**Hand-over after the visit**

The customer supplies a large toy chain, which reviews its range and its returns every year. They need a radio-controlled toy that flies as a quadcopter and drives on the floor as a racing car. They expect to take 100,000 a year, with a new accent colour each season and the rest unchanged.

**What it must do**
- Fly for 0.12 h (7 minutes) on one charge and hold its height when the stick is let go.
- Drive at 0.75 m/s or more, forward and back, and turn on the spot on a smooth floor.
- Keep its underside 5 mm clear of the floor, for short carpet.
- Obey the customer's 2.4 GHz transmitter at 50 m.

**Limits**
- The box compartment is 190 x 190 x 55 mm. The toy must fit with its blades at any angle, and a blade guard, sold later, must fit in there too. Leave a fixing for it at each rotor.
- Flying mass is 105 g at most.
- It is used indoors and in calm gardens, at 10 to 35 °C, and will be dropped from 1 m onto wood.
- EN 71 and EN 62115 apply.

**What it must work with**
- The pack approval covers one 3.7 V lithium cell working at about 20 W in flight.
- The pack is charged outside the toy, on the customer's charger lead. Its keyed plug has two 0.8 mm pins, 4 mm long, at 2.0 mm pitch.

**Care by the user**
- The pack is changed without tools.
- A broken propeller is changed with a small cross-head screwdriver. Most returns in this range are for propellers and dead motors.

**Our side**
We have a toolroom, moulding presses, printing and assembly lines. Around us are suppliers of springs, turned and headed parts, zinc castings, pressed sheet, rubber and foam, motors, cells and populated circuit boards.

## Design

**What seven minutes on one cell allows**

Flight sets the design. I budget 82 g, but a first sum of the parts comes nearer 95 g, and the blade guard with its screws adds 7 g, so I check lift at 102 g (1.00 N).

A cell of 800 mAh at 3.7 V holds 2.96 Wh. At 20 W it would last 0.148 h, so 0.12 h uses 81% of it. Hover must therefore cost no more than about 20 W.

Four 80 mm propellers sweep 0.020 m². Ideal hover power is 1.00^1.5 / √(2 x 1.2 x 0.020) = 4.6 W. Small blades, gears and brushed motors waste most of the rest. With 60 mm propellers the ideal power rises by a factor of 80/60, and the same 81% of the cell lasts only about 5.4 minutes.

**Where the wheels go**

One option is to let each wheel surround its propeller and fold flat for flight. Packed on its wheels under the 55 mm limit, the car has room for propellers of only about 48 mm, which need 80/48 = 1.7 times the power. Packed flat it could have larger ones, but either way four driven hinges must be flown.

I keep the rotors fixed and flat, with a 34 mm wheel under each. Rotor centres are 84 mm apart across the car and 92 mm along it, which leaves 4 mm and 12 mm between discs. The swept size is 172 x 164 mm, so 9 mm at each end and 13 mm at each side remain for the guard. The hubs are at 48 mm, and the guard's hoops, at 48.5 mm, are the highest point.

**Gearing the rotors**

I take 10,700 rpm for hover and estimate 12,800 rpm and 146 g of lift at full throttle on a fresh pack. Lift goes with speed squared, so hover speed carries 146 x (10.7/12.8)² = 102 g, which is the car with its guard. Torque is about 3.0 mN m at the peak, hence 2.1 mN m in hover.

The motor is a bought 8 x 16 mm coreless type, 17,500 rpm/V and 0.46 ohm, which gives 0.546 mN m per ampere.

- **Direct drive:** the hover's 2.1 mN m would take 3.8 A and put nearly 7 W of heat into each winding.
- **3:1:** copper loss is (3.8/3)² = 1.6 times that at 3.8:1.
- **5:1:** hover needs 3.06 V for speed and about 0.5 V for resistance, which leaves almost nothing of 3.7 V.
- **3.8:1, chosen:** 1.4 A gives 0.546 x 1.4 x 3.8 = 2.9 mN m before friction, rated at 2.3. Hover needs 2.32 + 0.64 = 2.96 V.

Teeth are module 0.3, 10 on a PA6 pinion and 38 on an acetal gear, at 7.2 mm centres. The 1.47 mm steel shaft runs in two oil-filled bronze bushes with 13.8 mm between them. Lift pulls the gear's hub against the lower bush.

**A pod round a hot motor**

Each pod has two barrels, one for the motor and one for the rotor shaft. I estimate the can at about 80 °C in a room and 94 °C on a 35 °C day, so the pod is PC-ABS. Three crush ribs hold the can and leave air a way down beside it, out through slots at the foot. The pod has grooves for the motor leads on both sides, so one pod serves left and right. A lug outside each pod has a 1.1 mm hole for the guard's screw.

**A guard on every car**

Bare blades can cut a child's fingers or hurt an eye, also on the floor in a tight turn, so every car leaves with the guard fitted. It is one PP moulding with a hoop round each rotor, 1.3 mm outside the blade tips. The left and right hoops share a wall in the 4 mm between the discs, and two short bridges join front to rear. A lip round the outside stiffens the hoops. Two spokes run from each hoop, 4 mm under the blades, to a foot on the pod's lug, which one screw holds.

The mass limit leaves 105 - 95 = 10 g for it. Its 7.8 cm³ weigh about 7.0 g, and four screws bring that to 7.4 g.

The hoops are open above, so a propeller is changed with the guard in place. A finger put in from above or below can still reach the blades. The box and the instructions therefore warn users to keep hands, hair and eyes away from the rotors.

**Driving and turning on the floor**

Each rear wheel has a 6 mm planetary gear motor, 64:1, rated at 4 mN m and 8 at the peak. At 490 rpm the car does 490/60 x π x 0.034 = 0.87 m/s. An acetal coupling joins the gearbox to the axle.

Steered front wheels would need knuckles, a link and a servo, all of which must be flown. Instead the rear wheels steer, the inner one braked or reversed. The front tyres must then scrub sideways. With 0.49 N on the front axle and friction of 0.8, that takes 0.49 x 0.8 x 92 = 36 mN m. The rear wheels' rated torque gives only 2 x 4/17 x 57 = 27, and their grip at most 0.52 x 0.8 x 57 = 24.

So for a tight turn the front rotors run at 8,200 rpm and lift 0.3 N. Scrubbing then takes 0.19 x 0.8 x 92 = 14 mN m, against about 18 that I estimate the rear tyres can pass beside their side load.

**A body split at the axles**

One closed body would need every axle threaded in from outside. I split it at axle height, 17 mm above the floor, into a chassis and an upper shell of 0.8 mm PP. PP bends in a crash where a stiffer plastic would crack. Axles and gear motors are laid into half-round notches and trapped when the shells close. The axles are 2 mm headed steel pins, pressed into the rims on the bench so that no press force reaches a gearbox.

The canopy carries the season's colour, so it is a separate ABS moulding on two screws. The wing is also separate, on two screws.

**A pack that comes out without tools**

The pack goes into the belly from below, between two latches moulded in the chassis. Each finger is 1.55 mm thick and 13.4 mm long from root to hook. Moving the 1 mm hook clear strains it by 1.5 x 1.55 x 1.0/13.4² = 1.3%, against about 3% that PP takes repeatedly. The user pushes the front latch back, and the pack swings out by its side tabs. The cell has about 1 mm above it to swell. The pack's socket takes the charger plug, and a plug of the same pattern in the car.

**Moulds for 100,000 cars**

At this volume every plastic piece is injection moulded. Walls are about 1 mm with 0.7° draft on most faces. Vents, slots and latch windows lean 3°, so that the mould halves can shut on each other there. Only the upper shell needs slides, for its two intakes. Shafts and axles are cold headed, tyres are moulded foam, and the barometer's foam is die-cut.

**Board and leads**

One 28 x 48 mm board sits above the battery bay. It carries the radio with a 31 mm antenna, a quarter wave at 2.4 GHz, and a six-axis sensor. A barometer under foam serves height hold. The controller stops all rotors if one motor draws over 3 A for 0.3 s, since a blocked motor would soon burn out.

Motor, lamp and switch leads end in keyed plugs. Rotors, lamps, wheel motors and switch each have their own kind, so no lead fits another job's socket.

**Assembly and service**

1. Build the pods and wheels on the bench.
2. Fit lenses, canopy, lamps and pods to the upper shell.
3. Put switch, board, wheels and gear motors in the chassis.
4. Plug in the leads with the upper shell lying alongside, then close with nine screws from below.
5. Add wing, guard, propellers and pack.

Each propeller is keyed on a hexagon and held by one M1.6 cross-head screw.

**Check against the brief**

- **Box:** met, 180 x 172 x 48.5 mm with the guard on and the blades at any angle.
- **Guard:** fixed at each rotor and fitted to every car, instead of being sold later, since the bare blades can cut a child's fingers or hurt an eye, also on the floor in a tight turn. The customer has still to agree to that.
- **Mass, 105 g:** not shown yet. The estimate is 95 + 7 = 102 g with the guard, only 3% under; to be weighed, and any excess taken out of the shells.
- **0.12 h:** 0.148 h by calculation at 20 W, but that empties the cell. Landing at 3.2 V, a 10 °C day and age all shorten it; to be tested with the guard, since the spokes stand in the rotors' wash and cost some lift.
- **3.7 V, about 20 W:** the motors take 4 x 1.4 A x 2.96 V = 16.6 W in hover, which leaves 3.4 W for switching losses and the board; to be measured with the guard.
- **Height hold and 50 m range:** to be tested.
- **0.75 m/s, forward and back:** 0.87 m/s by calculation at 3.7 V, but about 0.87 x 3.2/3.7 = 0.75 on a nearly empty pack. To be measured there; if it is slower, the gearbox needs a lower ratio.
- **Turn on the spot:** only with the front rotors running; with them still the car makes wide arcs. To be tested.
- **5 mm clearance:** met, 6.7 mm under the latch feet.
- **10 to 35 °C, 1 m drop, EN 71 and EN 62115:** to be tested. The blades need most attention: the hoops are open above and below, and a hard push may bend one against the tips. The tests must show that the hoops keep fingers off the blades from the side, and that blades reached from above or below neither cut a finger nor hurt an eye. The car can't be released before they do. If they fail, the guard needs stiffer hoops, or bars above and below the blades.
- **Charger plug:** the socket has 0.8 mm holes, 4.5 mm deep, at 2.0 mm pitch, which suit the pins. The key's shape and the polarity aren't in the brief; the customer must supply them before the socket is ordered.
- **Tool-free pack:** met, a thumb moves one latch 1 mm.
- **Seasonal colour:** met, only the canopy's plastic changes.
- **Propeller change:** met, one cross-head screw with the guard in place. Its hoops are open above and 82 mm wide inside, so the screwdriver and a new 80 mm propeller go in.
- **100,000 a year:** the processes suit it, but cavities and press hours are still to be worked out, for 400,000 each of pods, caps, rims and gears.

Lift is the weak spot. I estimate 119 g on a half-used pack with hot motors, only 119/102 = 1.17 times the car with its guard. Near 3.0 V the car barely hovers, so the firmware, still to be written, must land it once the cell falls to 3.2 V under load. The flight test must show that 0.12 h has been flown by then. The motors also run hot on a 35 °C day, which will shorten their life. Dead motors already bring many returns, so a life run at 35 °C must come before release, and the customer must say how many flights they expect.

design.py (build123d, millimetres) builds the pieces and their assembly, and ends with product, the parts list, where each made piece names the folder of its shop programs. Its other words: bodies: what moves as one, the first standing still; joins: how the copies of a body hold; joints: a tree, each at 0 in the pose drawn; holds_by: the pair that keeps a setting, or hand, or load; stops: copies that meet at the end of a range; couples: gears, screws, belts and cables; rolls: how it runs on the floor; cables: drawn only; order: each copy with the way it comes from, and how far; show: about six seconds of the product at work; set: formed after fitting; along: threaded on before the wire is fixed; limbs: a latch, tab or flap that bends as part of its piece; yearly: how many are made in a year; spec: the ratings, loads, sizes and flows of such a product; drives: what moves each axis; balances: it walks, flies, swims or balances. Part 1 of 2:

FILE: design.py
"""Land-air quadcopter toy car. The nose points to -y, +x is the car's left side."""

import functools
import math

from build123d import *


# ---- Layout
ROTOR_X, ROTOR_Y = 42, 46
AXLE_AHEAD = 1.3  # each wheel's axis lies this far ahead of its rotor
SEAM = 17  # height of the axles, and of the seam between the shells
UNDER = 6.5  # a level below the whole chassis
WALL, THIN, STOUT = 1.0, 0.95, 1.05
SHELL = 0.8  # wall of the chassis and the upper shell
DRAFT = 0.7
SHUT = 3  # lean of the edges of slots and windows, where one half of a mould shuts on the other
PLAY, PRESS, MOTOR_PRESS, LEAD_IN = 0.2, 0.04, 0.09, 0.3
CORNERS = {"front left": (1, -1), "front right": (-1, -1), "rear right": (-1, 1), "rear left": (1, 1)}
BLADE_ANGLE = {"front left": 198, "front right": -49, "rear right": 214, "rear left": -37}

# ---- Body. A row: y, half width at the seam, shoulder (x, z), edge of the deck (x, z), crown z
HOOD = [(-74.5, 1.0, 0.7, 25.8, 0.3, 26.2, 26.3), (-70, 5.4, 3.7, 26.4, 2.0, 27.1, 27.3), (-62.5, 12.6, 10.6, 26.5, 6, 28.6, 29.1), (-55, 15.8, 15.1, 26.5, 9, 29.8, 30.5),
        (-45, 18.6, 18.2, 27, 12, 30.5, 31), (-35, 20.4, 20, 27.3, 14.5, 30.7, 31), (-22, 21.3, 20.8, 27, 15, 29.8, 30.2), (-7, 21.4, 20.9, 26.5, 15, 29, 29.5)]
HULL = [(-21, 22.2, 21.8, 31, 14, 37.8, 41.6), (-10, 22.4, 22, 30.5, 13, 38, 41.6), (0, 21, 20.4, 30, 11.6, 37.8, 40.5), (12, 18.4, 17.6, 29.3, 10, 37, 38.8),
        (25, 16.4, 15.5, 28, 8.6, 35.4, 37), (45, 14.2, 13.3, 27, 7.5, 33.2, 34.5), (66, 12.4, 11.6, 25.5, 6.2, 30.7, 31.7)]
CHIN = [(-74.5, 1.0, 0.7, 14.2, 0.3, 14, 13.9), (-70, 5.4, 4.6, 12, 2.0, 11.7, 11.6), (-62.5, 12.6, 11.6, 9.2, 6, 8.9, 8.8), (-55, 15.8, 14.8, 8.7, 9, 8.4, 8.3),
        (-45, 18.6, 17.6, 8.6, 12, 8.3, 8.2), (-35, 20.4, 19.4, 8.3, 14, 8, 7.9), (-22, 21.3, 20.3, 8.3, 14, 8, 7.9), (-7, 21.4, 20.4, 8.3, 14, 8, 7.9)]  # underside
BELLY = [(-21, 22.2, 21, 8.6, 14, 8.1, 8), (-10, 22.4, 21.2, 8.6, 14, 8.1, 8), (0, 21, 19.8, 8.6, 14, 8.1, 8), (12, 18.4, 17.4, 8.6, 13.5, 8.1, 8),
         (25, 16.4, 15.8, 8.5, 13, 8.1, 8), (33, 15.4, 14.8, 8.5, 12, 8.2, 8.1), (45, 14.2, 13.4, 9, 9, 8.7, 8.6), (66, 12.4, 11.6, 9.9, 7, 9.6, 9.5)]  # underside
NOSE_Y, NOSE_RAKE, NOSE_SWEEP, NOSE_R = -74.2, 12, 27, 2.5
TAIL_Y, TAIL_RAKE = 64.6, 2
SADDLE = 0.5  # the side pods stand this far proud of the tail
SADDLE_PLAN = [(14, -19), (25, -10), (25, 14.5), (17, 14.5), (14, 12.5), (8.6, 26), (3, 26.5)]
SADDLE_RAKE = 4
COWL = [(15.6, -35, 28.6), (16.4, -15, 28.6), (14.9, -15, 37.3), (14.8, -19.5, 37.2), (15.1, -34, 31.2), (10.5, -15, 39.2), (10.5, -19.5, 39.1)]  # the cheeks beside the canopy
INTAKE = [(16.7, 29.6), (21, 29.2), (20.3, 31.3), (16.7, 34.6)]  # x, z
INTAKE_FLOOR_Y = -10.5
SPEAR = [(2.4, 19.5), (4.8, 4), (10, -0.5), (13, -16), (5.8, -6.5)]  # the raised panel on the deck
SPEAR_RISE = 0.45
SCOOP = [(-13, 39.9), (-7.2, 42.2), (-7.2, 45), (-13, 45)]  # y, z
SCOOP_W, SCOOP_SLOTS, SCOOP_SLOT_Z = 10, (-10.8, -8.8), 40
CANOPY = [(-67, 2.6, 2.5, 28.6, 1.6, 29.0, 29.1), (-63, 5.6, 5.4, 30, 2.4, 31.3, 31.6), (-55, 8.5, 8.3, 30.9, 3.3, 34.8, 35.2), (-45, 11.4, 11.2, 31.6, 4.2, 38.3, 38.8),
          (-34, 13.2, 12.9, 31.8, 5, 40.7, 41.2), (-22, 13, 12.6, 35, 5.5, 41.9, 42.4), (-16, 12.2, 11.8, 36.2, 5.5, 41.9, 42.4), (-11.5, 11.6, 11.2, 35.5, 5.5, 39.8, 40.2)]
CANOPY_PLAN = [(4, -66.7), (18, -60), (18, -26), (5.5, -12.6)]
CANOPY_FOOT, CANOPY_GAP = 27, 0.15
SPINE, SPINE_RISE = [(1.7, -66.3), (3.3, -63.8), (4, -55), (4.9, -45), (5.7, -34), (6.2, -22), (6.2, -16.5), (4.6, -14.6)], 0.35  # the raised band along the canopy
CANOPY_SCREWS_Y, CANOPY_RIB_Z, CANOPY_RIB_T = (-52, -25), 24.6, 1
LENS = [(8.8, -57.6), (13, -53.5), (16.4, -47.5), (18.3, -40.5), (18.6, -35), (16.6, -35), (14.2, -41), (11.3, -50.5)]
LENS_LIFT = (0.4, -0.15, 0.8)
LAMP_AT, LAMP_Z, LAMP_D = (14.9, -44.6), 22.4, 3
LENS_PEGS, LENS_PEG_D, LENS_PEG_Z, STAKE_D, STAKE_T = ((16.6, -39), (11.2, -54)), 1.6, 27, 2.5, 0.4

# ---- Arms; y counts from the rotor
TUBE = ((11, -3.2, 6.6), (53.6, -1.8, 5.5))  # x, y and radius at the root and at the wheel
WEB = [(8, -2.5), (40, -2.5), (40, 5.8), (33.5, 9.6), (8, 18)]
WEB_TOP, ROOT_TOP = 5.3, 7
ROOTS = {-1: [(6, -12.6), (13, -14), (19.9, -10.6), (22.6, 11), (6, 16)], 1: [(6, -10.6), (19.4, -10.2), (16.6, 16.4), (6, 17.4)]}
ROOT_ROUND = {-1: 3.2, 1: 2.2}
CUFF_X, CUFF_RISE = 22.4, 0.4  # the band round each front arm
RIDGE = [(20.5, -3.6), (32, -3.4), (32, 0.4), (22.5, 0.4)]
RIDGE_TOP, RIDGE_ROUND = 7.1, 1.2
VENTS_X, VENT_W, VENT_L = {-1: (24.5, 27.7, 30.9), 1: (18.6, 21.7, 24.8, 27.9, 31)}, 1.1, 3.6
CUP_BOTTOM = 7.2
EAR_AT, EAR_D, EAR_T = (8.4, 5.6), 3.8, 1.4  # the arm's screw, from the rotor

# ---- Pods
BARREL_R, MOTOR_BARREL_R = 7.5, 5.8
SOCKET_R = (BARREL_R - STOUT, MOTOR_BARREL_R - SHELL)
POD_Z, POD_TOP, SPIGOT_Z = 24.3, 38.1, 21.2
LUG_X, LUG_D, LUG_TOP, LUG_STEP, LUG_SEAT = 8.8, 3.2, 35.8, 29.5, 19.8
SLOTS, SLOT_W, SLOT_TOP, SLOT_FOOT = ((-4, 4), (-6.7, 2.1), (-9.4, 2.1)), 1, 28.8, 22.8  # x, and the y where each begins; they widen toward the pod's shoulder
LEDGE_GAP_Y = 0.8  # the leads' slots run on through the motor's ledge to here
LEAD_WAY = 0.8  # above those slots, the room between the motor's can and the floor of a lead's groove
TAB_ANGLE, TAB_W, TAB_T, TAB_Z, BARB, BARB_W, BRIDGE_Z, BRIDGE_ANGLE = 61, 4.4, 1, 32.4, 0.45, 2, 33.4, 28.5
COLLAR_D, COLLAR_TOP, COLLAR_ROUND, LID_D, LID_TOP, LID_ROUND = 8.2, 42.8, 0.6, 7.1, 41.3, 0.9

# ---- Rotor drive
MODULE, PINION_TEETH, GEAR_TEETH, SHIFT = 0.3, 10, 38, 0.35
PINION_BACKLASH, GEAR_BACKLASH = 0.02, 0.08  # most of it comes off the gear, so that the pinion's tips keep a land
CENTRES = MODULE * (PINION_TEETH + GEAR_TEETH) / 2
GEAR_Z, GEAR_FACE, GEAR_WEB, GEAR_HUB, GEAR_HUB_D, GEAR_RECESS_D = 18.8, 2, 0.8, 4, 3.2, 8.6
PINION_Z, PINION_FACE = 18.6, 3.2
GEAR_FLOOR, GEAR_PRESS = 0.8, 0.03  # both bores are blind: each gear is pressed on until its floor meets the shaft's end
MOTOR_D, MOTOR_L, MOTOR_CAN, MOTOR_SHAFT_D, MOTOR_Z, MOTOR_LEDGE_D = 8, 16, 14.6, 1, 22.1, 6.4
MOTOR_RIBS, MOTOR_RIB_TOP = (0, 143, -143), 35.5
SHAFT_D, SHAFT_HEX, SHAFT_HEAD_Z, SHAFT_TOP, SHAFT_TAP = 1.5, 3, 41, 45.4, 3.6
JOURNAL_D, SEAT_D, SEAT_CONE, SHAFT_POINT = SHAFT_D - 0.03, 1.3, 20, 0.15  # the gear's seat is 1.38 over its knurl, and passes the bushes freely
SHAFT_L, SEAT_L = SHAFT_HEAD_Z - GEAR_Z - GEAR_FLOOR, GEAR_HUB - GEAR_FLOOR
BUSH_D, BUSH_L, BUSH_Z, BUSH_TUBE_D = 3, 2, (23, 38.8), 4.9

# ---- Propeller. A row: radius, leading edge (y, z), trailing edge (y, z), camber, thickness
PROP_R, HUB_D, HUB_Z, HUB_TOP, HUB_WEB, HUB_RECESS_D = 40, 5.5, 41.4, 48, 0.9, 3.6
BLADE = [(0, 3.2, 47.3, -3.2, 47.3, 0.45, 1.2), (3.6, 3, 47.6, -3.9, 46.4, 0.5, 1.1), (10.4, 2.8, 47.6, -8.3, 43.1, 1.0, 0.9), (41, 2.6, 47, -4.2, 45.3, 0.45, 0.8)]  # edges thick enough to fill

# ---- Blade guard: a hoop round each rotor, on two spokes from the lug of its pod
GUARD_BORE_R, GUARD_WALL_R, GUARD_LIP_R, GUARD_LIP_T = 41.2, 42.3, 44, 1
GUARD_Z, GUARD_TOP, GUARD_SPOKE_TOP, GUARD_SPOKE_W = 44, 48.5, 38.2, 1.8
GUARD_FOOT_D, GUARD_FOOT_T = 5.4, 1.2

# ---- Wheels
TYRE_D, TYRE_W, RIM_D, RIM_SEAT_D, WHEEL_X = 34, 6, 27.6, 25, 54.1
SPOKES, HUB_RING_D, RIM_WEB, RIM_STEP, RIM_LIP, RIM_RIB_Z = 3, 6.4, (1.25, 2.2), 3, 1.1, 0.5
SPOKE_ANGLE = {"front left": 96, "front right": 30, "rear right": 70, "rear left": 85}
AXLE_D, AXLE_HEX, AXLE_HEAD, AXLE_POINT, AXLE_X = 2, 3, 1.5, 0.2, (26.4, 58.2)
BEARING_X, AXLE_PLAY = (26.6, 27.9), 0.2
GEARMOTOR_D, GEARMOTOR_X, GEARMOTOR_FLANGE, OUTPUT_L, OUTPUT_FLAT = 6, (2, 20.8), 1.6, 3.5, 1.5
COUPLING_D, COUPLING_X = 5.4, (21.1, 26.3)
THRUST_X = AXLE_X[0] - AXLE_HEAD - 0.5  # a wheel pushed inward stops on the arm before its axle reaches the rib or the coupling's floor here
COUPLING_FLOOR = THRUST_X - COUPLING_X[0]

# ---- Wing
WING_HALF, WING_T = 16.4, 1.4
WING_LE, WING_TE = (66.3, 31.5), (81, 37.6)
WING_SLOT_Y, WING_SLOT_W, WING_STRUT = (72.8, 75.6), 7, 1.1
FLAP_RISE, WING_NOTCH = 0.6, [(6.2, 66), (5.2, 68.4)]
END_PLATE = [(64.4, 29.5), (81, 30), (82.6, 38), (73.3, 38.4), (65.2, 33.8)]
END_CHEEK, END_CHEEK_X = [(67.7, 29.6), (81, 30), (82.1, 35.5), (74, 35.8), (68.1, 32.4)], 18.3  # the outer face of each end plate, inside its bevel
STAY_AT, STAY_SEAT, STAY_WEB, STAY_TOP = (9.2, 61.3), 28.4, 1.1, 33.2
STAY_BOSS = [(-2.6, -1.5), (-1.2, -2.8), (1.2, -2.8), (2.6, -1.5), (2.6, 1.5), (1.2, 2.8), (-1.2, 2.8), (-2.6, 1.5)]
STAY_ROOT, STAY_LEAN, STAY_T = (8.2, 61.3, 30.2), 42, 2.3
STAY = [(-2.2, 1.7), (2.4, 1.7), (2.4, 3.2), (0.5, 7.6), (-1.5, 7.6), (-2.2, 3.2)]
WING_RIB, WING_RIB_X = [(66.4, 30.9), (72.6, 33.5), (72.6, 32.2), (68.6, 29.6), (66.4, 29.6)], (9.8, 12.2)  # under the wing, behind each stay

# ---- Battery, board and screws
PACK, PACK_Y, PACK_Z, PACK_R, PACK_BEVEL, PACK_FILLET = (23, 68, 11), -3, 8.4, 1.8, 0.6, 0.5
LID_Z, LID_CLIP = PACK[2] - THIN, (2, 4.6)
PACK_TAB, PACK_TAB_Y, PACK_NOTCH, PACK_BOSS_TOP = (3.6, 8, 1.6), -22, (10, 1.5, 1.8), 7.8
CELL, CELL_Y = (20, 52, 8), 1  # with its protection board; 1 mm is left above it to swell
PACK_SCREWS = [(x, y) for y in (-30.5, 30.5) for x in (-8, 8)]
SOCKET, SOCKET_Y, SOCKET_Z, PLUG, PIN_PITCH = (6, 4.6, 6), -29.4, 7.2, (8, 4.6, 2.6), 2
SOCKET_EAR, SOCKET_KEY, PIN_L = (1.1, 3.1), (1.2, 1, 5), 4  # an ear's width and length; the key groove's width, depth and length
PLUG_Z = PACK_Z + SOCKET_Z + SOCKET[2] + 0.1
BAY_PLAY, BAY_END_PLAY, BAY_BEVEL, BAY_TOP, BAY_VENT_W, BAY_VENTS_Y = 0.25, 0.5, 0.8, 19.6, 17, ((-25, 0), (4, 27))
GUIDE_Y, GUIDE_FOOT = 30.5, 10.5
SCALLOP_D, SCALLOP_AT = 16, (PACK_Y + PACK_TAB_Y + 1.5, 7.2)  # a finger's way to each tab
LATCH_W, LATCH_T, LATCH_SLOT, LATCH_ROOT, LATCH_FOOT, LATCH_SWING, HOOK = 9, 1.55, 1.1, 23.5, 6.7, 5.8, 1
BOARD, BOARD_Y, BOARD_Z, BOARD_CORNER = (28, 48, 0.8), 3, 24, 1.5
BOARD_SCREWS = [(x, y) for y in (-18, 22) for x in (-10.5, 10.5)]
HEADER_WALL, HEADER_FLOOR = 0.45, 0.9
CONNECTORS = {  # each job has its own plug, which fits no other job's socket: poles, pitch, the socket's size, the y of its pins, the plug's top
    "rotor": (2, 1.25, (4.25, 3.2, 4.2), -0.45, 5.2),  # PicoBlade 53047-0210 and 51021-0200
    "lamp": (3, 1.25, (5.5, 3.2, 4.2), -0.45, 5.2),  # PicoBlade 53047-0310 and 51021-0300; the third pole is empty
    "wheels": (4, 1.25, (6.75, 3.2, 4.2), -0.45, 5.2),  # PicoBlade 53047-0410 and 51021-0400, for both motors
    "switch": (2, 1.5, (4.5, 3.5, 4.5), 0.45, 5.6),  # JST B2B-ZR and ZHR-2
}
HEADERS = {  # x, y and turn of each lead's socket on the board
    "rotor front left": (11.7, -13.2, -90), "rotor front right": (-11.7, -13.2, 90), "rotor rear right": (-11.7, 14.6, 90), "rotor rear left": (11.7, 14.6, -90),
    "wheels": (0, 24.4, 0), "lamp left": (11.7, -7.2, -90), "lamp right": (-11.7, -7.2, 90), "switch": (5.7, -18.6, 0),
}
BATTERY_PADS, ANTENNA_PAD = ((1.6, -18.8), (-1.6, -18.8)), (12.7, 7.6)
BAROMETER_AT, FOAM_PAD, FOAM_WINDOW, FOAM_R = (-6.6, -5.4), (5.6, 5, 1.5), (3, 2.5), 0.4
SWITCH_Y, SWITCH, SWITCH_Z, STEM_W, STEM_Z, BUTTON_LATCH, BUTTON_TRAVEL = -58, 5.8, 16.2, 2, 12.8, 1, 1.5
BUTTON_D, BUTTON_COLLAR_D, BUTTON_FLAT, BUTTON_Z, BUTTON_LEDGE_Z, BUTTON_L = 4, 5.3, 2.1, 9.3, 12, 5.1
DISH_D, DISH_Z, DISH_SLOPE = 7, 11, 30  # the button lies 0.8 inside the belly, in a finger dish
BODY_SCREWS, BODY_SCREW_Z, BOSS_SINK = [(-7.5, -52), (7.5, -52), (-17, -4), (17, -4), (0, 55)], 15, 0.8
SCREW_D, PILOT_D, CLEAR_D, HEAD_ROOM_D, BOSS_D = 1.4, 1.1, 1.6, 3.1, 3.2


def tan(angle):
    return math.tan(math.radians(angle))


def one(shape):
    """The result of a boolean as one shape."""
    solids = [s for part in (shape if isinstance(shape, list) else [shape]) for s in part.solids()]
    return solids[0] if len(solids) == 1 else Compound(solids)


def join(first, *rest):
    return one(first.fuse(*rest))


def less(first, *rest):
    return one(first.cut(*rest))


def common(a, b):
    return one(a.intersect(b))


def both(shapes):
    """The shapes, and their mirror images on the car's other side."""
    return [t for s in shapes for t in (s, s.mirror(Plane.YZ))]


def both_ends(shapes):
    """The shapes at the pack's rear end, and the same at its front end."""
    return [t for s in shapes for t in (s, s.rotate(Axis((0, PACK_Y, 0), (0, 0, 1)), 180))]


def whole(half):
    return [*half, *((-x, *rest) for x, *rest in half[::-1])]


def inset(points, by):
    """A polygon with each side moved inward."""
    turn = math.copysign(1, sum(a[0] * b[1] - a[1] * b[0] for a, b in zip(points, [*points[1:], points[0]])))
    out = []
    for k, p in enumerate(points):
        u, v = (Vector(p) - Vector(points[k - 1])).normalized(), (Vector(points[(k + 1) % len(points)]) - Vector(p)).normalized()
        way = Vector(-u.Y - v.Y, u.X + v.X) * (turn * by / (1 + u.dot(v)))
        out.append((p[0] + way.X, p[1] + way.Y))
    return out


def tiers(points, levels, at=Plane.XY):
    """A solid through (z, inset) levels of one polygon."""
    return Solid.make_loft([at * Wire.make_polygon([(x, y, z) for x, y in inset(points, by)]) for z, by in levels], ruled=True)


def prism(points, z0, z1, draft=DRAFT, at=Plane.XY):
    """A polygon drawn at z0 that narrows toward z1."""
    return tiers(points, [(z0, 0), (z1, abs(z1 - z0) * tan(draft))], at)


def block(x0, x1, y0, y1, z0, z1, draft=DRAFT):
    return prism([(x0, y0), (x1, y0), (x1, y1), (x0, y1)], z0, z1, draft)


def vent(x0, x1, y0, y1, z, z0, z1):
    """An opening from z0 up to z1 that has these sizes at height z, and narrows downward."""
    return tiers([(x0, y0), (x1, y0), (x1, y1), (x0, y1)], [(h, (z - h) * tan(SHUT)) for h in (z0, z1)])


def slot_half(z):
    """Half the width of a pod's cooling slot at height z."""
    return SLOT_W / 2 + (SLOT_TOP - z) * tan(SHUT)


def post(x, y, d, z0, z1, draft=DRAFT, at=Plane.XY):
    """A round of diameter d at z0 that narrows toward z1."""
    base, high = Plane(at.from_local_coords((x, y, z0)), z_dir=at.z_dir * math.copysign(1, z1 - z0)), abs(z1 - z0)
    return Solid.make_cone(d / 2, d / 2 - high * tan(draft), high, base) if draft else Solid.make_cylinder(d / 2, high, base)


def rod(y, z, d, x0, x1):
    return post(y, z, d, x0, x1, 0, Plane.YZ)


def blended(solid, radius, foot):
    """The solid with every edge rounded but those of its face at height foot."""
    return solid.fillet(radius, [edge for edge in solid.edges() if abs(edge.center().Z - foot) > 0.01])


def along(rows, y):
    """The row at y, on curves that pass through the given rows and never overshoot them."""
    rates = [[(v - u) / (b[0] - a[0]) for u, v in zip(a, b)] for a, b in zip(rows, rows[1:])]
    slopes = [rates[0], *([2 * p * q / (p + q) if p * q > 0 else 0 for p, q in zip(a, b)] for a, b in zip(rates, rates[1:])), rates[-1]]
    k = min(max(sum(r[0] <= y for r in rows) - 1, 0), len(rows) - 2)
    h = rows[k + 1][0] - rows[k][0]
    t = (y - rows[k][0]) / h
    return [(1 + 2 * t) * (1 - t) ** 2 * a + t * (1 - t) ** 2 * h * p + t * t * (3 - 2 * t) * b + t * t * (t - 1) * h * q for a, b, p, q in zip(rows[k], rows[k + 1], slopes[k], slopes[k + 1])]


def section(rows, y, grow, foot, past):
    """Side, shoulder, flank and crown at y, grown outward by grow."""
    _, w, kx, kz, ex, ez, top = along(rows, y)
    rate = [(b - a) / 0.2 for a, b in zip(along(rows, y - 0.1), along(rows, y + 0.1))]
    up = math.copysign(1, top - foot)
    side, deck = grow * math.hypot(1, rate[1]), grow * math.hypot(1, rate[6])
    steep = math.atan2(abs(ez - kz), kx - ex)
    w, kx, kz = w + side, kx + side, kz + up * deck * math.tan((math.pi / 2 - steep) / 2)
    ex, ez, top = ex + grow * math.tan(steep / 2 + 0.1), ez + up * deck, top + up * deck
    sides = [Edge.make_bezier((s * w, y, foot - up * past), *[(s * kx, y, kz)] * 3, (s * ex, y, ez)) for s in (1, -1)]
    return Wire([sides[0], Edge.make_bezier((ex, y, ez), (0, y, 2 * top - ez), (-ex, y, ez)), sides[1], Edge.make_line((-w, y, foot - up * past), (w, y, foot - up * past))])


def stations(y0, y1):
    count = max(round((y1 - y0) / 4.5), 6)
    return [y0 + (y1 - y0) * k / count for k in range(count + 1)]


def flowing(rows, y0, y1, grow=0.0, foot=SEAM, past=0.0):
    return Solid.make_loft([section(rows, y, grow, foot, past) for y in stations(y0, y1)])


def saddle(side, wall=0.0):
    """The middle of the body with its side pods."""
    loft = flowing(HULL if side > 0 else BELLY, HULL[0][0], 28, SADDLE - wall, past=bool(wall) * 0.3)
    return common(loft, tiers(whole(SADDLE_PLAN), [(SEAM + side * h, wall * 1.02 + h * tan(SADDLE_RAKE)) for h in (-1, 28)]))


def arm(end, side, wall=0.0):
    """The left arm's half above (side 1) or below the seam, or with wall the room in it."""
    (x0, y0, r0), (x1, y1, r1) = TUBE
    axis, long = Plane((x0, y0, SEAM), (x1 - x0, y1 - y0, 0), (0, 0, 1)), math.hypot(x1 - x0, y1 - y0) - 1.4 * wall
    at, cuff_r = CUFF_X - x0, r0 + (r1 - r0) * (CUFF_X - x0) / (x1 - x0)
    start = [(0, r0 + CUFF_RISE), (at - 0.5, cuff_r + CUFF_RISE), (at, cuff_r)] if end < 0 and not wall else [(0, r0 - wall)]
    profile = [(0, 0), *start, (long - 1, r1 - wall), (long, r1 - wall - 1.1), (long + 0.2, 0)]
    tube = Solid.revolve(Face(axis * Wire.make_polygon(profile)), 180 * side, Axis(axis.origin, axis.x_dir))
    level = lambda h, by: (SEAM + side * h, by + wall)
    web = tiers(WEB, [level(0, 0), level(WEB_TOP - 1.6 - wall / 2, 0.1), level(WEB_TOP - wall, 1.2 - wall / 2)])
    root = blended(prism(inset(ROOTS[end], wall), SEAM, SEAM + side * (ROOT_TOP - wall), 2), ROOT_ROUND[end] - wall, SEAM)
    if side > 0:
        barrels = [post(ROTOR_X - off, 0, 2 * r, POD_Z, SEAM, -DRAFT) for off, r in zip((0, CENTRES), SOCKET_R if wall else (BARREL_R, MOTOR_BARREL_R))]
        trim = [] if wall else [blended(prism(RIDGE, SEAM + 3, SEAM + RIDGE_TOP, 3), RIDGE_ROUND, SEAM + 3), post(ROTOR_X + LUG_X, 0, LUG_D + 0.8, POD_Z, SEAM, -DRAFT)]
    else:
        cup_d = 2 * (BARREL_R + (POD_Z - SEAM) * tan(DRAFT) - wall)
        barrels, trim = [post(ROTOR_X, 0, cup_d, SEAM, CUP_BOTTOM + wall, 1.5)], []
    if not wall:
        x, y = ROTOR_X + EAR_AT[0], EAR_AT[1]
        high = SEAM + (4.8 if side > 0 else -EAR_T)
        trim += [post(x, y, EAR_D, SEAM, high), prism([(x + 1.5, y), (x, y + 1.5), (x - 4.2, y + 0.2), (x - 1.5, y - 3.5), (x + 1.5, y - 3.5)], SEAM, high - side * 0.2)]
    return join(tube, web, root, *barrels, *trim).moved(Pos(0, end * ROTOR_Y))


def ahead_of_nose(side, wall):
    """What is cut away to leave the raked, round-edged prow."""
    y, z = NOSE_Y + 1.1 * wall - 2 * tan(NOSE_RAKE), SEAM - 2 * side
    x, rise = NOSE_R * math.sin(math.radians(NOSE_SWEEP)), NOSE_R * (1 - math.cos(math.radians(NOSE_SWEEP)))
    flanks = Wire.make_polygon(whole([(x, y + rise, z), (20, y + rise + (20 - x) * tan(NOSE_SWEEP), z), (20, y - 8, z)]), close=False)
    return Solid.extrude(Face(Wire([*flanks.edges(), Edge.make_three_point_arc((-x, y + rise, z), (0, y, z), (x, y + rise, z))])), (0, 18 * tan(NOSE_RAKE), 18 * side))


@functools.cache
def skin(side, wall=0.0):
    """Body and arms above (side 1) or below the seam; with wall, the room in them."""
    front, rear = (HOOD, HULL) if side > 0 else (CHIN, BELLY)
    past = bool(wall) * 0.3
    hood = flowing(front, -71 if wall else front[0][0], front[-1][0], -wall, past=past)
    hood = less(hood, ahead_of_nose(side, wall))
    tail = flowing(rear, 6, rear[-1][0], -wall, past=past)
    tail = less(tail, prism([(TAIL_Y - wall - h * tan(TAIL_RAKE), SEAM + side * h) for h in (-2, 20)] + [(TAIL_Y + 5, SEAM + side * h) for h in (20, -2)], -20, 20, 0, Plane.YZ))
    body = join(join(saddle(side, wall), hood), tail)
    if side > 0 and not wall:
        spear = common(flowing(HULL, HULL[0][0] + 1, 23, SADDLE + SPEAR_RISE), prism(whole(SPEAR), 36, 45, 0))
        body = join(join(body, spear), ConvexPolyhedron(whole(COWL), mode=Mode.PRIVATE).solid())
    return join(body, *both([arm(end, side, wall) for end in (-1, 1)]))


def canopy_plan(by):
    return tiers(whole(CANOPY_PLAN), [(z, by + (z - CANOPY_FOOT) * tan(DRAFT)) for z in (CANOPY_FOOT - 2, 46)])


@functools.cache
def canopy_skin(wall=0.0):
    dome = common(flowing(CANOPY, CANOPY[0][0] + 4 * wall, CANOPY[-1][0], -wall, CANOPY_FOOT, bool(wall) * 0.3), canopy_plan(wall))
    return dome if wall else join(dome, common(flowing(CANOPY, CANOPY[0][0], CANOPY[-1][0], SPINE_RISE, CANOPY_FOOT), prism(whole(SPINE), CANOPY_FOOT + 0.5, 45, 0)))


@functools.cache
def lens_crown():
    outline = Wire(Edge.make_spline([(x, y, 24) for x, y in LENS], periodic=True))
    return common(flowing(HOOD, HOOD[0][0], HOOD[-1][0]).moved(Pos(LENS_LIFT)), Solid.extrude(Face(outline), (0, 0, 10)))


def stay_plane():
    return Plane(STAY_ROOT, (1, 0, -tan(STAY_LEAN)), (tan(STAY_LEAN), 0, 1))


def stay_boss(by, top, draft):
    return prism(inset(STAY_BOSS, by), STAY_SEAT, top, draft).moved(Pos(STAY_AT))


def wing_blank():
    """The wing before its screw holes."""
    with BuildPart() as wing:
        with BuildSketch(Plane.YZ):
            flap_y = WING_SLOT_Y[1] + 0.1
            flap_z = WING_LE[1] + (WING_TE[1] - WING_LE[1]) * (flap_y - WING_LE[0]) / (WING_TE[0] - WING_LE[0])
            Polygon(WING_LE, (WING_LE[0], WING_LE[1] - WING_T), (WING_TE[0], WING_TE[1] - WING_T), WING_TE, (flap_y + 0.7, flap_z + FLAP_RISE + 0.3), (flap_y, flap_z), align=None)
        extrude(amount=WING_HALF + 0.4, both=True)
        with BuildSketch(Plane.XY.offset(WING_LE[1] - 2)):
            Polygon(*whole(WING_NOTCH), align=None)
            with Locations((0, sum(WING_SLOT_Y) / 2)), GridLocations(WING_SLOT_W + WING_STRUT, 0, 4, 1):
                Rectangle(WING_SLOT_W, WING_SLOT_Y[1] - WING_SLOT_Y[0])
        extrude(amount=10, mode=Mode.SUBTRACT)
        faces = ((WING_HALF - 0.2, 1, END_PLATE), (WING_HALF + 0.8, 0, END_PLATE), (END_CHEEK_X, -1, END_CHEEK))
        plate = ConvexPolyhedron([(x + lean * (z - END_PLATE[0][1]) * tan(DRAFT), y, z) for x, lean, outline in faces for y, z in outline], mode=Mode.PRIVATE).solid()
        boss = less(stay_boss(0, STAY_TOP, 1), prism(whole([(8, -8), (8, 8)]), STAY_T, 9, 0, stay_plane()))
        add(both([plate, boss, prism(STAY, 0, STAY_T, 0, stay_plane()), prism(WING_RIB, *WING_RIB_X, 0, Plane.YZ)]))
    return wing.part


def blade_section(row, hand):
    r, y0, z0, y1, z1, camber, t = row
    lead, trail = Vector(r, hand * y0, z0), Vector(r, hand * y1, z1)
    under = [lead - (0, 0, t - 0.1), (lead + trail) / 2 + (0, 0, 2 * camber - t - 0.3), trail - (0, 0, t - 0.1)]
    return Wire([Edge.make_bezier(lead, (lead + trail) / 2 + (0, 0, 2 * camber), trail), Edge.make_line(trail, under[2]), Edge.make_bezier(*under[::-1]), Edge.make_line(under[0], lead)])


def propeller(hand):
    """hand 1 turns anticlockwise, seen from above."""
    tip = Face(Wire([Edge.make_bezier(*((x, hand * y, 40) for x, y in ((PROP_R - 3, 3), (PROP_R - 0.6, 2.6), (PROP_R - 0.6, -1), (PROP_R - 0.2, -5)))),
                     *Wire.make_polygon([(x, hand * y, 40) for x, y in ((PROP_R - 0.2, -5), (PROP_R + 3, -5), (PROP_R + 3, 3), (PROP_R - 3, 3))], close=False).edges()]))
    blade = less(Solid.make_loft([blade_section(row, hand) for row in BLADE], ruled=True), Solid.extrude(tip, (0, 0, 10)))
    with BuildPart() as prop:
        add(post(0, 0, HUB_D, HUB_TOP, HUB_Z))
        with PolarLocations(0, 2):
            add(blade)
        add(prism(hexagon(SHAFT_HEX + PLAY / 2), SHAFT_TOP, HUB_Z, -0.5), mode=Mode.SUBTRACT)  # keyed on the shaft's head
        with Locations((0, 0, HUB_TOP)):
            CounterBoreHole(0.9, HUB_RECESS_D / 2, HUB_TOP - SHAFT_TOP - HUB_WEB)
    return prop.part


def hexagon(flats):
    return [(flats / math.sqrt(3) * math.cos(k * math.pi / 3), flats / math.sqrt(3) * math.sin(k * math.pi / 3)) for k in range(6)]


def make_propeller_a():
    return propeller(-1)


def make_propeller_b():
    return propeller(1)


def make_guard():
    """One frame for all four rotors, drawn in its place. Its hoops are open above, for a new propeller and the screwdriver."""
    lug, ledge, half, high = ROTOR_X + LUG_X, LUG_TOP + GUARD_FOOT_T, GUARD_SPOKE_W / 2, GUARD_Z + 0.5
    frame = both([block(ROTOR_X - 3, ROTOR_X + 3, -4.2, 4.2, GUARD_Z, GUARD_Z + GUARD_LIP_T), block(ROTOR_X - 0.6, ROTOR_X + 0.6, -4.2, 4.2, GUARD_Z, GUARD_TOP)])  # bridges from front to rear
    cuts = []
    for end in (-1, 1):
        y = end * ROTOR_Y
        frame += both([post(ROTOR_X, y, 2 * GUARD_WALL_R, GUARD_Z, GUARD_TOP), post(ROTOR_X, y, 2 * GUARD_LIP_R, GUARD_Z, GUARD_Z + GUARD_LIP_T)])
        frame += both([post(lug, y, GUARD_FOOT_D, high, LUG_TOP), block(lug, lug + 34.8, y - half, y + half, high, LUG_TOP), block(lug - half, lug + half, *sorted((y, y + end * 42.6)), high, LUG_TOP)])
        frame.append(block(-1, 1, y - 8, y + 8, GUARD_Z, GUARD_TOP))  # fills the narrow gap where two hoops meet
        cuts += both([post(ROTOR_X, y, 2 * GUARD_BORE_R, GUARD_SPOKE_TOP, GUARD_TOP + 1, -DRAFT), post(ROTOR_X, y, 2 * BARREL_R + 0.2, LUG_TOP - 1, GUARD_SPOKE_TOP + 1, -DRAFT)])
        cuts += both([post(lug, y, HEAD_ROOM_D, ledge, GUARD_SPOKE_TOP + 1, -DRAFT), post(lug, y, CLEAR_D, LUG_TOP - 0.1, ledge + 0.1, -DRAFT),
                      block(lug - 3, lug, y - 0.6, y + 0.6, LUG_TOP - 0.1, ledge + 0.1, -DRAFT)])  # the hole is open toward the pod, where a wall would be too thin
    with BuildPart() as guard:
        add(frame)
        add(cuts, mode=Mode.SUBTRACT)
    return guard.part


def make_tyre():
    inner, lip, outer = RIM_SEAT_D / 2 + 0.03, RIM_D / 2 + 0.03, TYRE_D / 2
    with BuildPart() as tyre:
        with BuildSketch(Plane.XZ):
            with BuildLine():
                Polyline((outer - 1.5, 0), (inner, 0), (inner, TYRE_W - RIM_LIP - 0.03), (lip, TYRE_W - RIM_LIP - 0.03), (lip, TYRE_W - 0.2), (outer - 1.5, TYRE_W - 0.2))
                ThreePointArc((outer - 1.5, TYRE_W - 0.2), (outer, TYRE_W / 2 - 0.1), (outer - 1.5, 0))
            make_face()
        revolve(axis=Axis.Z)
    return tyre.part


def make_rim():
    seat, lip, (low, high) = RIM_SEAT_D / 2, RIM_D / 2, RIM_WEB
    bore, top, hub, hole, floor = seat - WALL, TYRE_W - 0.2, HUB_RING_D / 2, AXLE_D / 2 - 0.015, AXLE_X[1] - WHEEL_X
    with BuildPart() as rim:
        with BuildSketch(Plane.XZ):
            Polygon((hole + 0.3, 0), (2.2, 0), (2.25, low), (bore - 0.05, low), (bore, 0), (seat - 0.08, 0), (seat, TYRE_W - RIM_LIP), (lip, TYRE_W - RIM_LIP), (lip, TYRE_W), (bore + 0.1, TYRE_W),
                    (bore, RIM_STEP), (bore - 1.4, RIM_STEP), (bore - 1.5, high), (hub, high), (hub - 0.1, top - 0.4), (hub - 1, top - 0.4), (hub - 1.1, top - 1), (1.7, top - 1),
                    (1.3, top - 0.5), (0, top - 0.3), (0, floor), (hole, floor), (hole, 0.3), align=None)
        revolve(axis=Axis.Z)
        spoke = common(prism([(2.6, -1), (6.5, -1.3), (bore + 0.4, -0.6), (bore + 0.4, 0.6), (6.5, 1.3), (2.6, 1)], low + 0.2, top, 1.5),
                       prism([(2, low), (bore + 1, low), (bore + 1, top - 0.1), (6.5, top - 0.5), (2, top - 1.4)], -3, 3, 0, Plane.XZ))
        with PolarLocations(0, SPOKES):
            add(spoke)
        for lean in (-18, 18):  # two fine spokes between each pair
            with PolarLocations(0, SPOKES, 180 / SPOKES + lean):
                add(block(2.8, bore + 0.2, -THIN / 2, THIN / 2, low + 0.2, RIM_STEP + 0.3, 0))
        with PolarLocations(0, 3 * SPOKES):  # ribs on the inner face
            add(block(1.8, bore + 0.2, -THIN / 2, THIN / 2, low + 0.2, RIM_RIB_Z, 0))
    return rim.part


# ---- Shells


def axle_y(end):
    return end * ROTOR_Y - AXLE_AHEAD


def running_gear(side):
    """Bearing ribs, thrust ribs and gear motor cradles of one shell, and the notches in them."""
    far, y, front = SEAM + side * 19, axle_y(1), GEARMOTOR_X[1]
    ribs = [block(*BEARING_X, axle_y(end) - 2.4, axle_y(end) + 2.4, SEAM, SEAM + side * 7, -0.5) for end in (-1, 1)]
    ribs += [block(front - GEARMOTOR_FLANGE - 1.1, front + 1.1, y - 4.2, y + 4.2, SEAM, SEAM + side * 7, -0.5), block(GEARMOTOR_X[0] + 2, GEARMOTOR_X[0] + 2 + SHELL, y - 4.2, y + 4.2, SEAM, far, -0.5)]
    ribs += [block(THRUST_X - WALL, THRUST_X, axle_y(-1) - 2.4, axle_y(-1) + 2.4, SEAM, SEAM + side * 7, -0.5)]
    half = GEARMOTOR_D / 2 + 0.02
    notches = [rod(axle_y(end), SEAM, AXLE_D + AXLE_PLAY, x0, x1) for end in (-1, 1) for x0, x1 in ((BEARING_X[0] - 0.5, BEARING_X[1] + 0.5), (WHEEL_X - 2.5, WHEEL_X))]
    notches += [rod(y, SEAM, 2 * half, GEARMOTOR_X[0] + 1, front - 1), rod(y, SEAM, COUPLING_D + 0.5, front - 0.5, front + 2),
                block(front - GEARMOTOR_FLANGE - 0.05, front + 0.05, y - half - 0.03, y + half + 0.03, SEAM - side, SEAM + side * (half + 0.03), 0)]
    return both(ribs), both(notches)


def canopy_window():
    frames = [Wire.make_polygon([(s * (along(CANOPY, y)[1] + CANOPY_GAP + h * tan(DRAFT)), y, CANOPY_FOOT + h) for s, h in ((-1, 0), (1, 0), (1, 18), (-1, 18))]) for y in stations(CANOPY[0][0] - 0.1, CANOPY[-1][0])]
    return common(Solid.make_loft(frames), prism(inset(whole(CANOPY_PLAN), -CANOPY_GAP), CANOPY_FOOT - 1, 46, -DRAFT))


def intake(y0=-22, y1=INTAKE_FLOOR_Y, draft=1):
    return prism(INTAKE, -y0, -y1, draft, Plane.XZ)


@functools.cache
def upper_features():
    """The upper shell's outside, its room, what stands in the room, and what is sunk from outside and from inside."""
    x, y = STAY_AT
    pads = both([post(x, y, 4.4, STAY_SEAT + 0.2, SEAM + 3, -3)])
    ribs, notches = running_gear(1)
    scoop = lambda drop, more: prism([(SCOOP[0][0] - more, SCOOP[0][1] - drop), (SCOOP[1][0] + more, SCOOP[1][1] - drop + more / 2), (SCOOP[2][0] + more, 45), (SCOOP[3][0] - more, 45)], -SCOOP_W / 2 - more, SCOOP_W / 2 + more, 0, Plane.YZ)
    backing = common(scoop(1.2, 1), block(-SCOOP_W / 2 - 1, SCOOP_W / 2 + 1, SCOOP[0][0] - 1, SCOOP[1][0] + 1, 43, 38, SHUT))
    inside = [*ribs, backing, *both([block(x - 3.7, 14, y - 3.9, TAIL_Y, STAY_SEAT - WALL, 36, -DRAFT), block(x - 1.7, 14, y - 1.7, TAIL_Y, STAY_SEAT - 5.4, STAY_SEAT, -DRAFT)])]
    inside += [block(-22, 22, y - CANOPY_RIB_T / 2, y + CANOPY_RIB_T / 2, CANOPY_RIB_Z, 33, -SHUT) for y in CANOPY_SCREWS_Y] + [post(0, y, 4.2, CANOPY_RIB_Z, 33, -SHUT) for y in CANOPY_SCREWS_Y]
    inside += [post(x, y, BOSS_D, SEAM - BOSS_SINK, 42, -0.5) for x, y in BODY_SCREWS]
    inside += both([post(*LAMP_AT, 5, LAMP_Z + 1, 33, -DRAFT), *(post(*at, BOSS_D, LENS_PEG_Z, 33, -DRAFT) for at in LENS_PEGS), block(15.7, 24, -19, INTAKE_FLOOR_Y + 1, 28.2, 40, -DRAFT)])
    cuts = [scoop(0, 0), *(vent(-3.5, 3.5, y - 0.5, y + 0.5, SCOOP_SLOT_Z, 38.5, 44) for y in SCOOP_SLOTS), *(post(0, y, CLEAR_D, CANOPY_RIB_Z, CANOPY_FOOT + 1, 0) for y in CANOPY_SCREWS_Y)]
    cuts += both([join(stay_boss(-PLAY / 2, 36, -DRAFT), block(x - 2.5, 14, y + 1, TAIL_Y + 1, STAY_SEAT, 36, -DRAFT), post(x, y, PILOT_D, STAY_SEAT + 0.1, STAY_SEAT - 4.4, 0.5))])
    cuts += both([post(*LAMP_AT, 2.4, LAMP_Z + 5.2, 33, -DRAFT), *(post(*at, LENS_PEG_D + PLAY, LENS_PEG_Z, 33, 0) for at in LENS_PEGS)])
    reliefs = [*notches, *(post(x, y, PILOT_D, SEAM - BOSS_SINK, SEAM + 3.6, 0) for x, y in BODY_SCREWS), *both([post(*LAMP_AT, LAMP_D - PRESS, LAMP_Z + 1, LAMP_Z + 3.8, 0), post(*LAMP_AT, LAMP_D - PRESS, LAMP_Z + 3.8, LAMP_Z + 5.2, 3)])]
    reliefs += both([post(*at, STAKE_D + 0.3, LENS_PEG_Z, LAMP_Z, -DRAFT) for at in LENS_PEGS])
    for end in (-1, 1):
        y, lug = end * ROTOR_Y, ROTOR_X + LUG_X
        inside += both([post(lug, y, LUG_D + 0.4, LUG_SEAT, POD_Z, -DRAFT)])
        reliefs += both([post(lug, y, HEAD_ROOM_D - 0.1, SEAM, LUG_SEAT, 0), post(ROTOR_X + EAR_AT[0], y + EAR_AT[1], PILOT_D, SEAM, SEAM + 4.1, 0)])
        cuts += both([post(lug, y, CLEAR_D, LUG_SEAT, POD_Z + 1, -0.5)])
        for x in VENTS_X[end]:
            rear = y + WEB[3][1] + (WEB[4][1] - WEB[3][1]) * (x - WEB[3][0]) / (WEB[4][0] - WEB[3][0]) - 1.7
            cuts += both([vent(x - VENT_W / 2, x + VENT_W / 2, rear - VENT_L, rear, SEAM + WEB_TOP, SEAM + WEB_TOP - 1.4, SEAM + WEB_TOP + 1)])
        cuts += both([vent(ROTOR_X + x - slot_half(POD_Z), ROTOR_X + x + slot_half(POD_Z), y + s * 3.2, y + s * 7.5, POD_Z, SLOT_FOOT + 0.4 * (s < 0), POD_Z + 1) for x, _ in SLOTS for s in (-1, 1)])
    return dict(outer=join(skin(1), *pads), room=skin(1, SHELL), inside=inside, windows=[canopy_window()], cuts=cuts, reliefs=reliefs, extras=[])


def seat(y, w, long, z0, z1):
    """A pocket on the centre line that grips a bought part."""
    return block((PRESS - w) / 2, (w - PRESS) / 2, y + (PRESS - long) / 2, y + (long - PRESS) / 2, z0, z1, 0)


def latch():
    """The pack's rear latch: its yoke, the slot round it, the core's way to its hook, and the springy finger, which tapers toward its foot.
    The hook is square and 1 mm deep; a thumb on the sloping foot pushes it back, and finger and yoke give together."""
    end, half, hook_z = PACK_Y + PACK[1] / 2, LATCH_W / 2, PACK_Z + PACK_NOTCH[2] - 0.1
    tip, top, frame = end - HOOK, LATCH_ROOT + 1.5, half + LATCH_SLOT + SHELL
    face = lambda z: end + BAY_PLAY + (z - hook_z) * tan(DRAFT)
    yoke = block(-frame, frame, end + BAY_END_PLAY + 0.2, face(top) + LATCH_T + 0.2, top, UNDER, -SHUT)
    slot = block(-half - LATCH_SLOT, half + LATCH_SLOT, end - 0.5, face(hook_z) + LATCH_T + HOOK + 0.3, LATCH_ROOT, UNDER, -SHUT)
    root, knee = LATCH_ROOT + 0.3, tip - (BAY_TOP - hook_z) * tan(SHUT)
    above = [(face(hook_z), hook_z), (tip, hook_z), (knee, BAY_TOP), (knee - (top - BAY_TOP) * tan(DRAFT), top), (face(top), top)]
    side = [(face(root), root), (face(hook_z), hook_z), (tip, hook_z), (tip, hook_z - 0.4), (face(LATCH_FOOT) + 0.5, LATCH_FOOT), (face(LATCH_FOOT) + LATCH_T, LATCH_FOOT), (face(root) + LATCH_T, root)]
    taper = block(-half, half, end - 5, end + 5, root + 1, UNDER, SHUT)
    way, finger = (common(prism(outline, -LATCH_W, LATCH_W, 0, Plane.YZ), taper) for outline in (above, side))
    return yoke, slot, way, finger


@functools.cache
def chassis_features():
    """The same for the chassis."""
    ribs, notches = running_gear(-1)
    yokes, slots, ways, fingers = (both_ends([part]) for part in latch())
    half, long, roof, plug_y = PACK[0] / 2 + BAY_PLAY, PACK[1] / 2 + BAY_END_PLAY, BAY_TOP + SHELL, PACK_Y + SOCKET_Y
    bay = lambda by, top, draft: block(-half - by, half + by, PACK_Y - long - by, PACK_Y + long + by, top, UNDER, -draft)
    mouth = BELLY[0][6] + BAY_BEVEL + 0.2
    inside = [*ribs, *yokes, bay(SHELL, roof, DRAFT), bay(SHELL, mouth + 0.5, 45), *both([rod(*SCALLOP_AT, SCALLOP_D + 2 * SHELL, half + 0.3, 30)]),
              block(-PLUG[0] / 2 - 1, PLUG[0] / 2 + 1, plug_y - SOCKET[1] / 2 - 1, plug_y + SOCKET[1] / 2 + 1.2, BOARD_Z, BAY_TOP + 0.2, -DRAFT),
              block(-SWITCH / 2 - SHELL, SWITCH / 2 + SHELL, SWITCH_Y - SWITCH / 2 - SHELL, SWITCH_Y + SWITCH / 2 + SHELL, SWITCH_Z + 3, UNDER, -DRAFT),
              post(0, SWITCH_Y, DISH_D + 1.2, DISH_Z + 0.7, UNDER, -DISH_SLOPE), *both([post(*LAMP_AT, 1.6, LAMP_Z - 0.15, UNDER, -DRAFT)]),
              *(post(x, y, BOSS_D + 0.2, BOARD_Z, BAY_TOP + 0.2, -DRAFT) for x, y in BOARD_SCREWS), *(post(x, y, BOSS_D + 1.9, SEAM, UNDER, -DRAFT) for x, y in BODY_SCREWS)]
    guides = both_ends(both([block(PACK[0] / 2, half + 1, PACK_Y + GUIDE_Y - WALL / 2, PACK_Y + GUIDE_Y + WALL / 2, BAY_TOP + 0.5, GUIDE_FOOT, 0.5)]))  # centre the pack, with 0.1 of play
    cuts = [less(bay(0, BAY_TOP, DRAFT), *guides), bay(0, mouth, 45), *slots, *both([rod(*SCALLOP_AT, SCALLOP_D, half - 1, 31)]),
            block(-SOCKET[0] / 2 - 0.2, SOCKET[0] / 2 + 0.2, plug_y - SOCKET[1] / 2 - 0.2, plug_y + SOCKET[1] / 2 + 0.2, PLUG_Z, BAY_TOP - 1, -DRAFT),
            post(0, SWITCH_Y, BUTTON_D + 0.3, BUTTON_LEDGE_Z, UNDER + 1, -DRAFT), post(0, SWITCH_Y, DISH_D, DISH_Z, UNDER, -DISH_SLOPE),
            *(block(-BAY_VENT_W / 2, BAY_VENT_W / 2, *span, roof, BAY_TOP - 1, -DRAFT) for span in BAY_VENTS_Y),
            *(post(x, y, HEAD_ROOM_D, BODY_SCREW_Z, UNDER, -DRAFT) for x, y in BODY_SCREWS), *(post(x, y, CLEAR_D, BODY_SCREW_Z - 1, SEAM - BOSS_SINK, 0) for x, y in BODY_SCREWS),
            *both([post(ROTOR_X + EAR_AT[0], end * ROTOR_Y + EAR_AT[1], CLEAR_D, SEAM, SEAM - 2, 0) for end in (-1, 1)])]
    reliefs = [*notches, *ways, *(post(x, y, PILOT_D, BOARD_Z, BAY_TOP, 0) for x, y in BOARD_SCREWS), *(post(x, y, BOSS_D + PLAY, SEAM - BOSS_SINK, SEAM + 0.5, 0) for x, y in BODY_SCREWS),
               seat(plug_y, *PLUG[:2], PLUG_Z, BOARD_Z + 1), block(-3.1, 3.1, plug_y, plug_y + 4, PLUG_Z + 0.5, BOARD_Z + 1, 0),
               seat(SWITCH_Y, SWITCH, SWITCH, SWITCH_Z, SWITCH_Z + 4), post(0, SWITCH_Y, BUTTON_COLLAR_D + 0.3, BUTTON_LEDGE_Z, SWITCH_Z + 0.5, -0.5)]
    return dict(outer=skin(-1), room=skin(-1, SHELL), inside=inside, windows=[], cuts=cuts, reliefs=reliefs, extras=fingers)


def beyond_seam(side):
    return block(-80, 80, -100, 100, SEAM, SEAM - side * 30, 0)


def shell(features, side, sunk=()):
    """A shell from its features: hollowed, with the bosses that reach past the seam."""
    proud = [common(f, beyond_seam(side)) for f in features["inside"] if (SEAM - f.bounding_box().min.Z if side > 0 else f.bounding_box().max.Z - SEAM) > 0.1]
    with BuildPart() as piece:
        add(features["outer"], clean=False)
        add(less(features["room"], *features["inside"]), mode=Mode.SUBTRACT, clean=False)
        add(proud, clean=False)
        add([*features["windows"], *features["cuts"]], mode=Mode.SUBTRACT, clean=False)
        add([*features["reliefs"], *sunk], mode=Mode.SUBTRACT, clean=False)
        if features["extras"]:
            add(features["extras"], clean=False)
    return piece.part


def make_upper_shell():
    return shell(upper_features(), 1, both([intake()]))


def make_chassis():
    return shell(chassis_features(), -1)


def canopy_room():
    bosses = [less(post(0, y, BOSS_D, CANOPY_FOOT, 45, -0.5), post(0, y, PILOT_D, CANOPY_FOOT, CANOPY_FOOT + 4.2, 0)) for y in CANOPY_SCREWS_Y]
    return less(canopy_skin(THIN + 0.05), *bosses, *(block(-2, 2, y - 2, y + 2, CANOPY_FOOT, CANOPY_FOOT - 1, 0) for y in CANOPY_SCREWS_Y))


def canopy_props():
    """Two posts that back the power switch and the battery plug against a push from below."""
    return [post(0, y, 2.2, z + 0.15, along(CANOPY, y)[6] - 0.6, -0.5) for y, z in ((SWITCH_Y, SWITCH_Z + SWITCH), (PACK_Y + SOCKET_Y, PLUG_Z + PLUG[2]))]


def make_canopy():
    with BuildPart() as canopy:
        add(canopy_skin())
        add(canopy_room(), mode=Mode.SUBTRACT)
        add(canopy_props())
    return canopy.part


def lens_pegs(foot=LENS_PEG_Z):
    return [common(post(*at, LENS_PEG_D, foot, 33, -0.5), lens_crown()) for at in LENS_PEGS]


def lens(pegs):
    with BuildPart() as piece:
        add(lens_crown())
        add(flowing(HOOD, HOOD[0][0], HOOD[-1][0]), mode=Mode.SUBTRACT)
        add(pegs)
    return piece.part


def make_lens_left():
    """Its two pegs are heat-staked under the hood."""
    return lens([*lens_pegs(), *(post(*at, STAKE_D, LENS_PEG_Z, LENS_PEG_Z - STAKE_T, 0) for at in LENS_PEGS)])

def make_lens_right():
    with BuildPart() as lens:
        add(make_lens_left())
        mirror(about=Plane.YZ, mode=Mode.REPLACE)
    return lens.part


def stay_holes():
    """The screws' holes, and their counterbores."""
    return both([post(*STAY_AT, CLEAR_D, STAY_SEAT, STAY_SEAT + STAY_WEB, 0)]), both([post(*STAY_AT, HEAD_ROOM_D - 0.1, STAY_SEAT + STAY_WEB, STAY_TOP + 1, -DRAFT)])


def make_wing():
    with BuildPart() as wing:
        add(wing_blank())
        for holes in stay_holes():
            add(holes, mode=Mode.SUBTRACT)
    return wing.part


# ---- Pods: the rotor's axis is z, and the motor stands toward -x

TOP_R = [r - (POD_TOP - POD_Z) * tan(DRAFT) for r in (BARREL_R, MOTOR_BARREL_R)]
TABS = [(Rot(0, 0, TAB_ANGLE), TOP_R[0]), (Rot(0, 0, -TAB_ANGLE), TOP_R[0]), (Pos(-CENTRES, 0) * Rot(0, 0, 180), TOP_R[1])]


def twin(radii, z0, z1, draft=DRAFT):
    return join(post(0, 0, 2 * radii[0], z0, z1, draft), post(-CENTRES, 0, 2 * radii[1], z0, z1, draft))


def sector(r0, r1, width, z0, z1, draft=0.6):
    """Part of a ring about z, on +x, with parallel sides; it narrows toward z1."""
    ring = less(post(0, 0, 2 * r1, z0, z1, draft), post(0, 0, 2 * r0, z0, z1, -draft))
    return common(ring, block(1, r1 + 1, -width / 2, width / 2, z0, z1, draft))


def wedge(angle, z0, z1, draft):
    """What lies within angle of +x, about z; it narrows toward z1."""
    return prism([(0, 0), (9, -9 * tan(angle)), (9, 9 * tan(angle))], z0, z1, draft)


def pod_bridges():
    """The cap's barbs catch under these."""
    r = TOP_R[0]
    bridge = common(sector(r - 2.1, r - 0.5, 2 * r, BRIDGE_Z, POD_TOP), wedge(BRIDGE_ANGLE, BRIDGE_Z, POD_TOP, DRAFT))
    return [bridge.moved(at) for at, _ in TABS[:2]]


def pod_openings():
    """Cooling slots, and the windows under the bridges."""
    r, low, sill, half = TOP_R[0], SPIGOT_Z - 0.1, TAB_Z - PLAY, slot_half(MOTOR_Z)
    slots = [block(x - SLOT_W / 2, x + SLOT_W / 2, s * y, s * 8, SLOT_TOP, low, -SHUT) for x, y in SLOTS for s in (-1, 1)]
    slots += [block(x - half, x + half, s * LEDGE_GAP_Y, s * 4, MOTOR_Z, low, -SHUT) for x, _ in SLOTS[1:] for s in (-1, 1)]
    ring = less(join(post(0, 0, 2 * (r - 0.85), sill, low, -0.6), post(0, 0, 2 * (r - 0.85), sill, BRIDGE_Z, SHUT)), post(0, 0, 2 * (r - 2.15), BRIDGE_Z, low, SHUT))
    window = common(ring, wedge(BRIDGE_ANGLE + 0.5, BRIDGE_Z, low, -SHUT))
    return [*slots, *(window.moved(at) for at, _ in TABS[:2])]


def lead_grooves():
    """The motor's leads run down these into their slots. Both sides have them, so that one pod serves left and right."""
    floor = post(-CENTRES, 0, MOTOR_D + 2 * LEAD_WAY, SLOT_TOP, POD_TOP, -0.5)
    return [common(block(x - SLOT_W / 2, x + SLOT_W / 2, -BARREL_R, BARREL_R, SLOT_TOP, POD_TOP, -0.5), floor) for x, _ in SLOTS[1:]]


def lead_in(d, z, way):
    """The cone at the mouth of a bore that runs from z along way."""
    return post(0, 0, d, z + way * LEAD_IN, z, -25)


def pod_pins():
    """The lower half of the shaft's way, and the pilot hole in the lug."""
    middle = sum(BUSH_Z) / 2 + 1
    return [post(0, 0, BUSH_D - PRESS, SPIGOT_Z, BUSH_Z[0] + BUSH_L, 0), lead_in(BUSH_D - PRESS, BUSH_Z[0], 1), post(0, 0, SHAFT_D + 0.6, BUSH_Z[0], middle, 0.5), post(LUG_X, 0, PILOT_D, POD_Z, POD_Z + 4.1)]
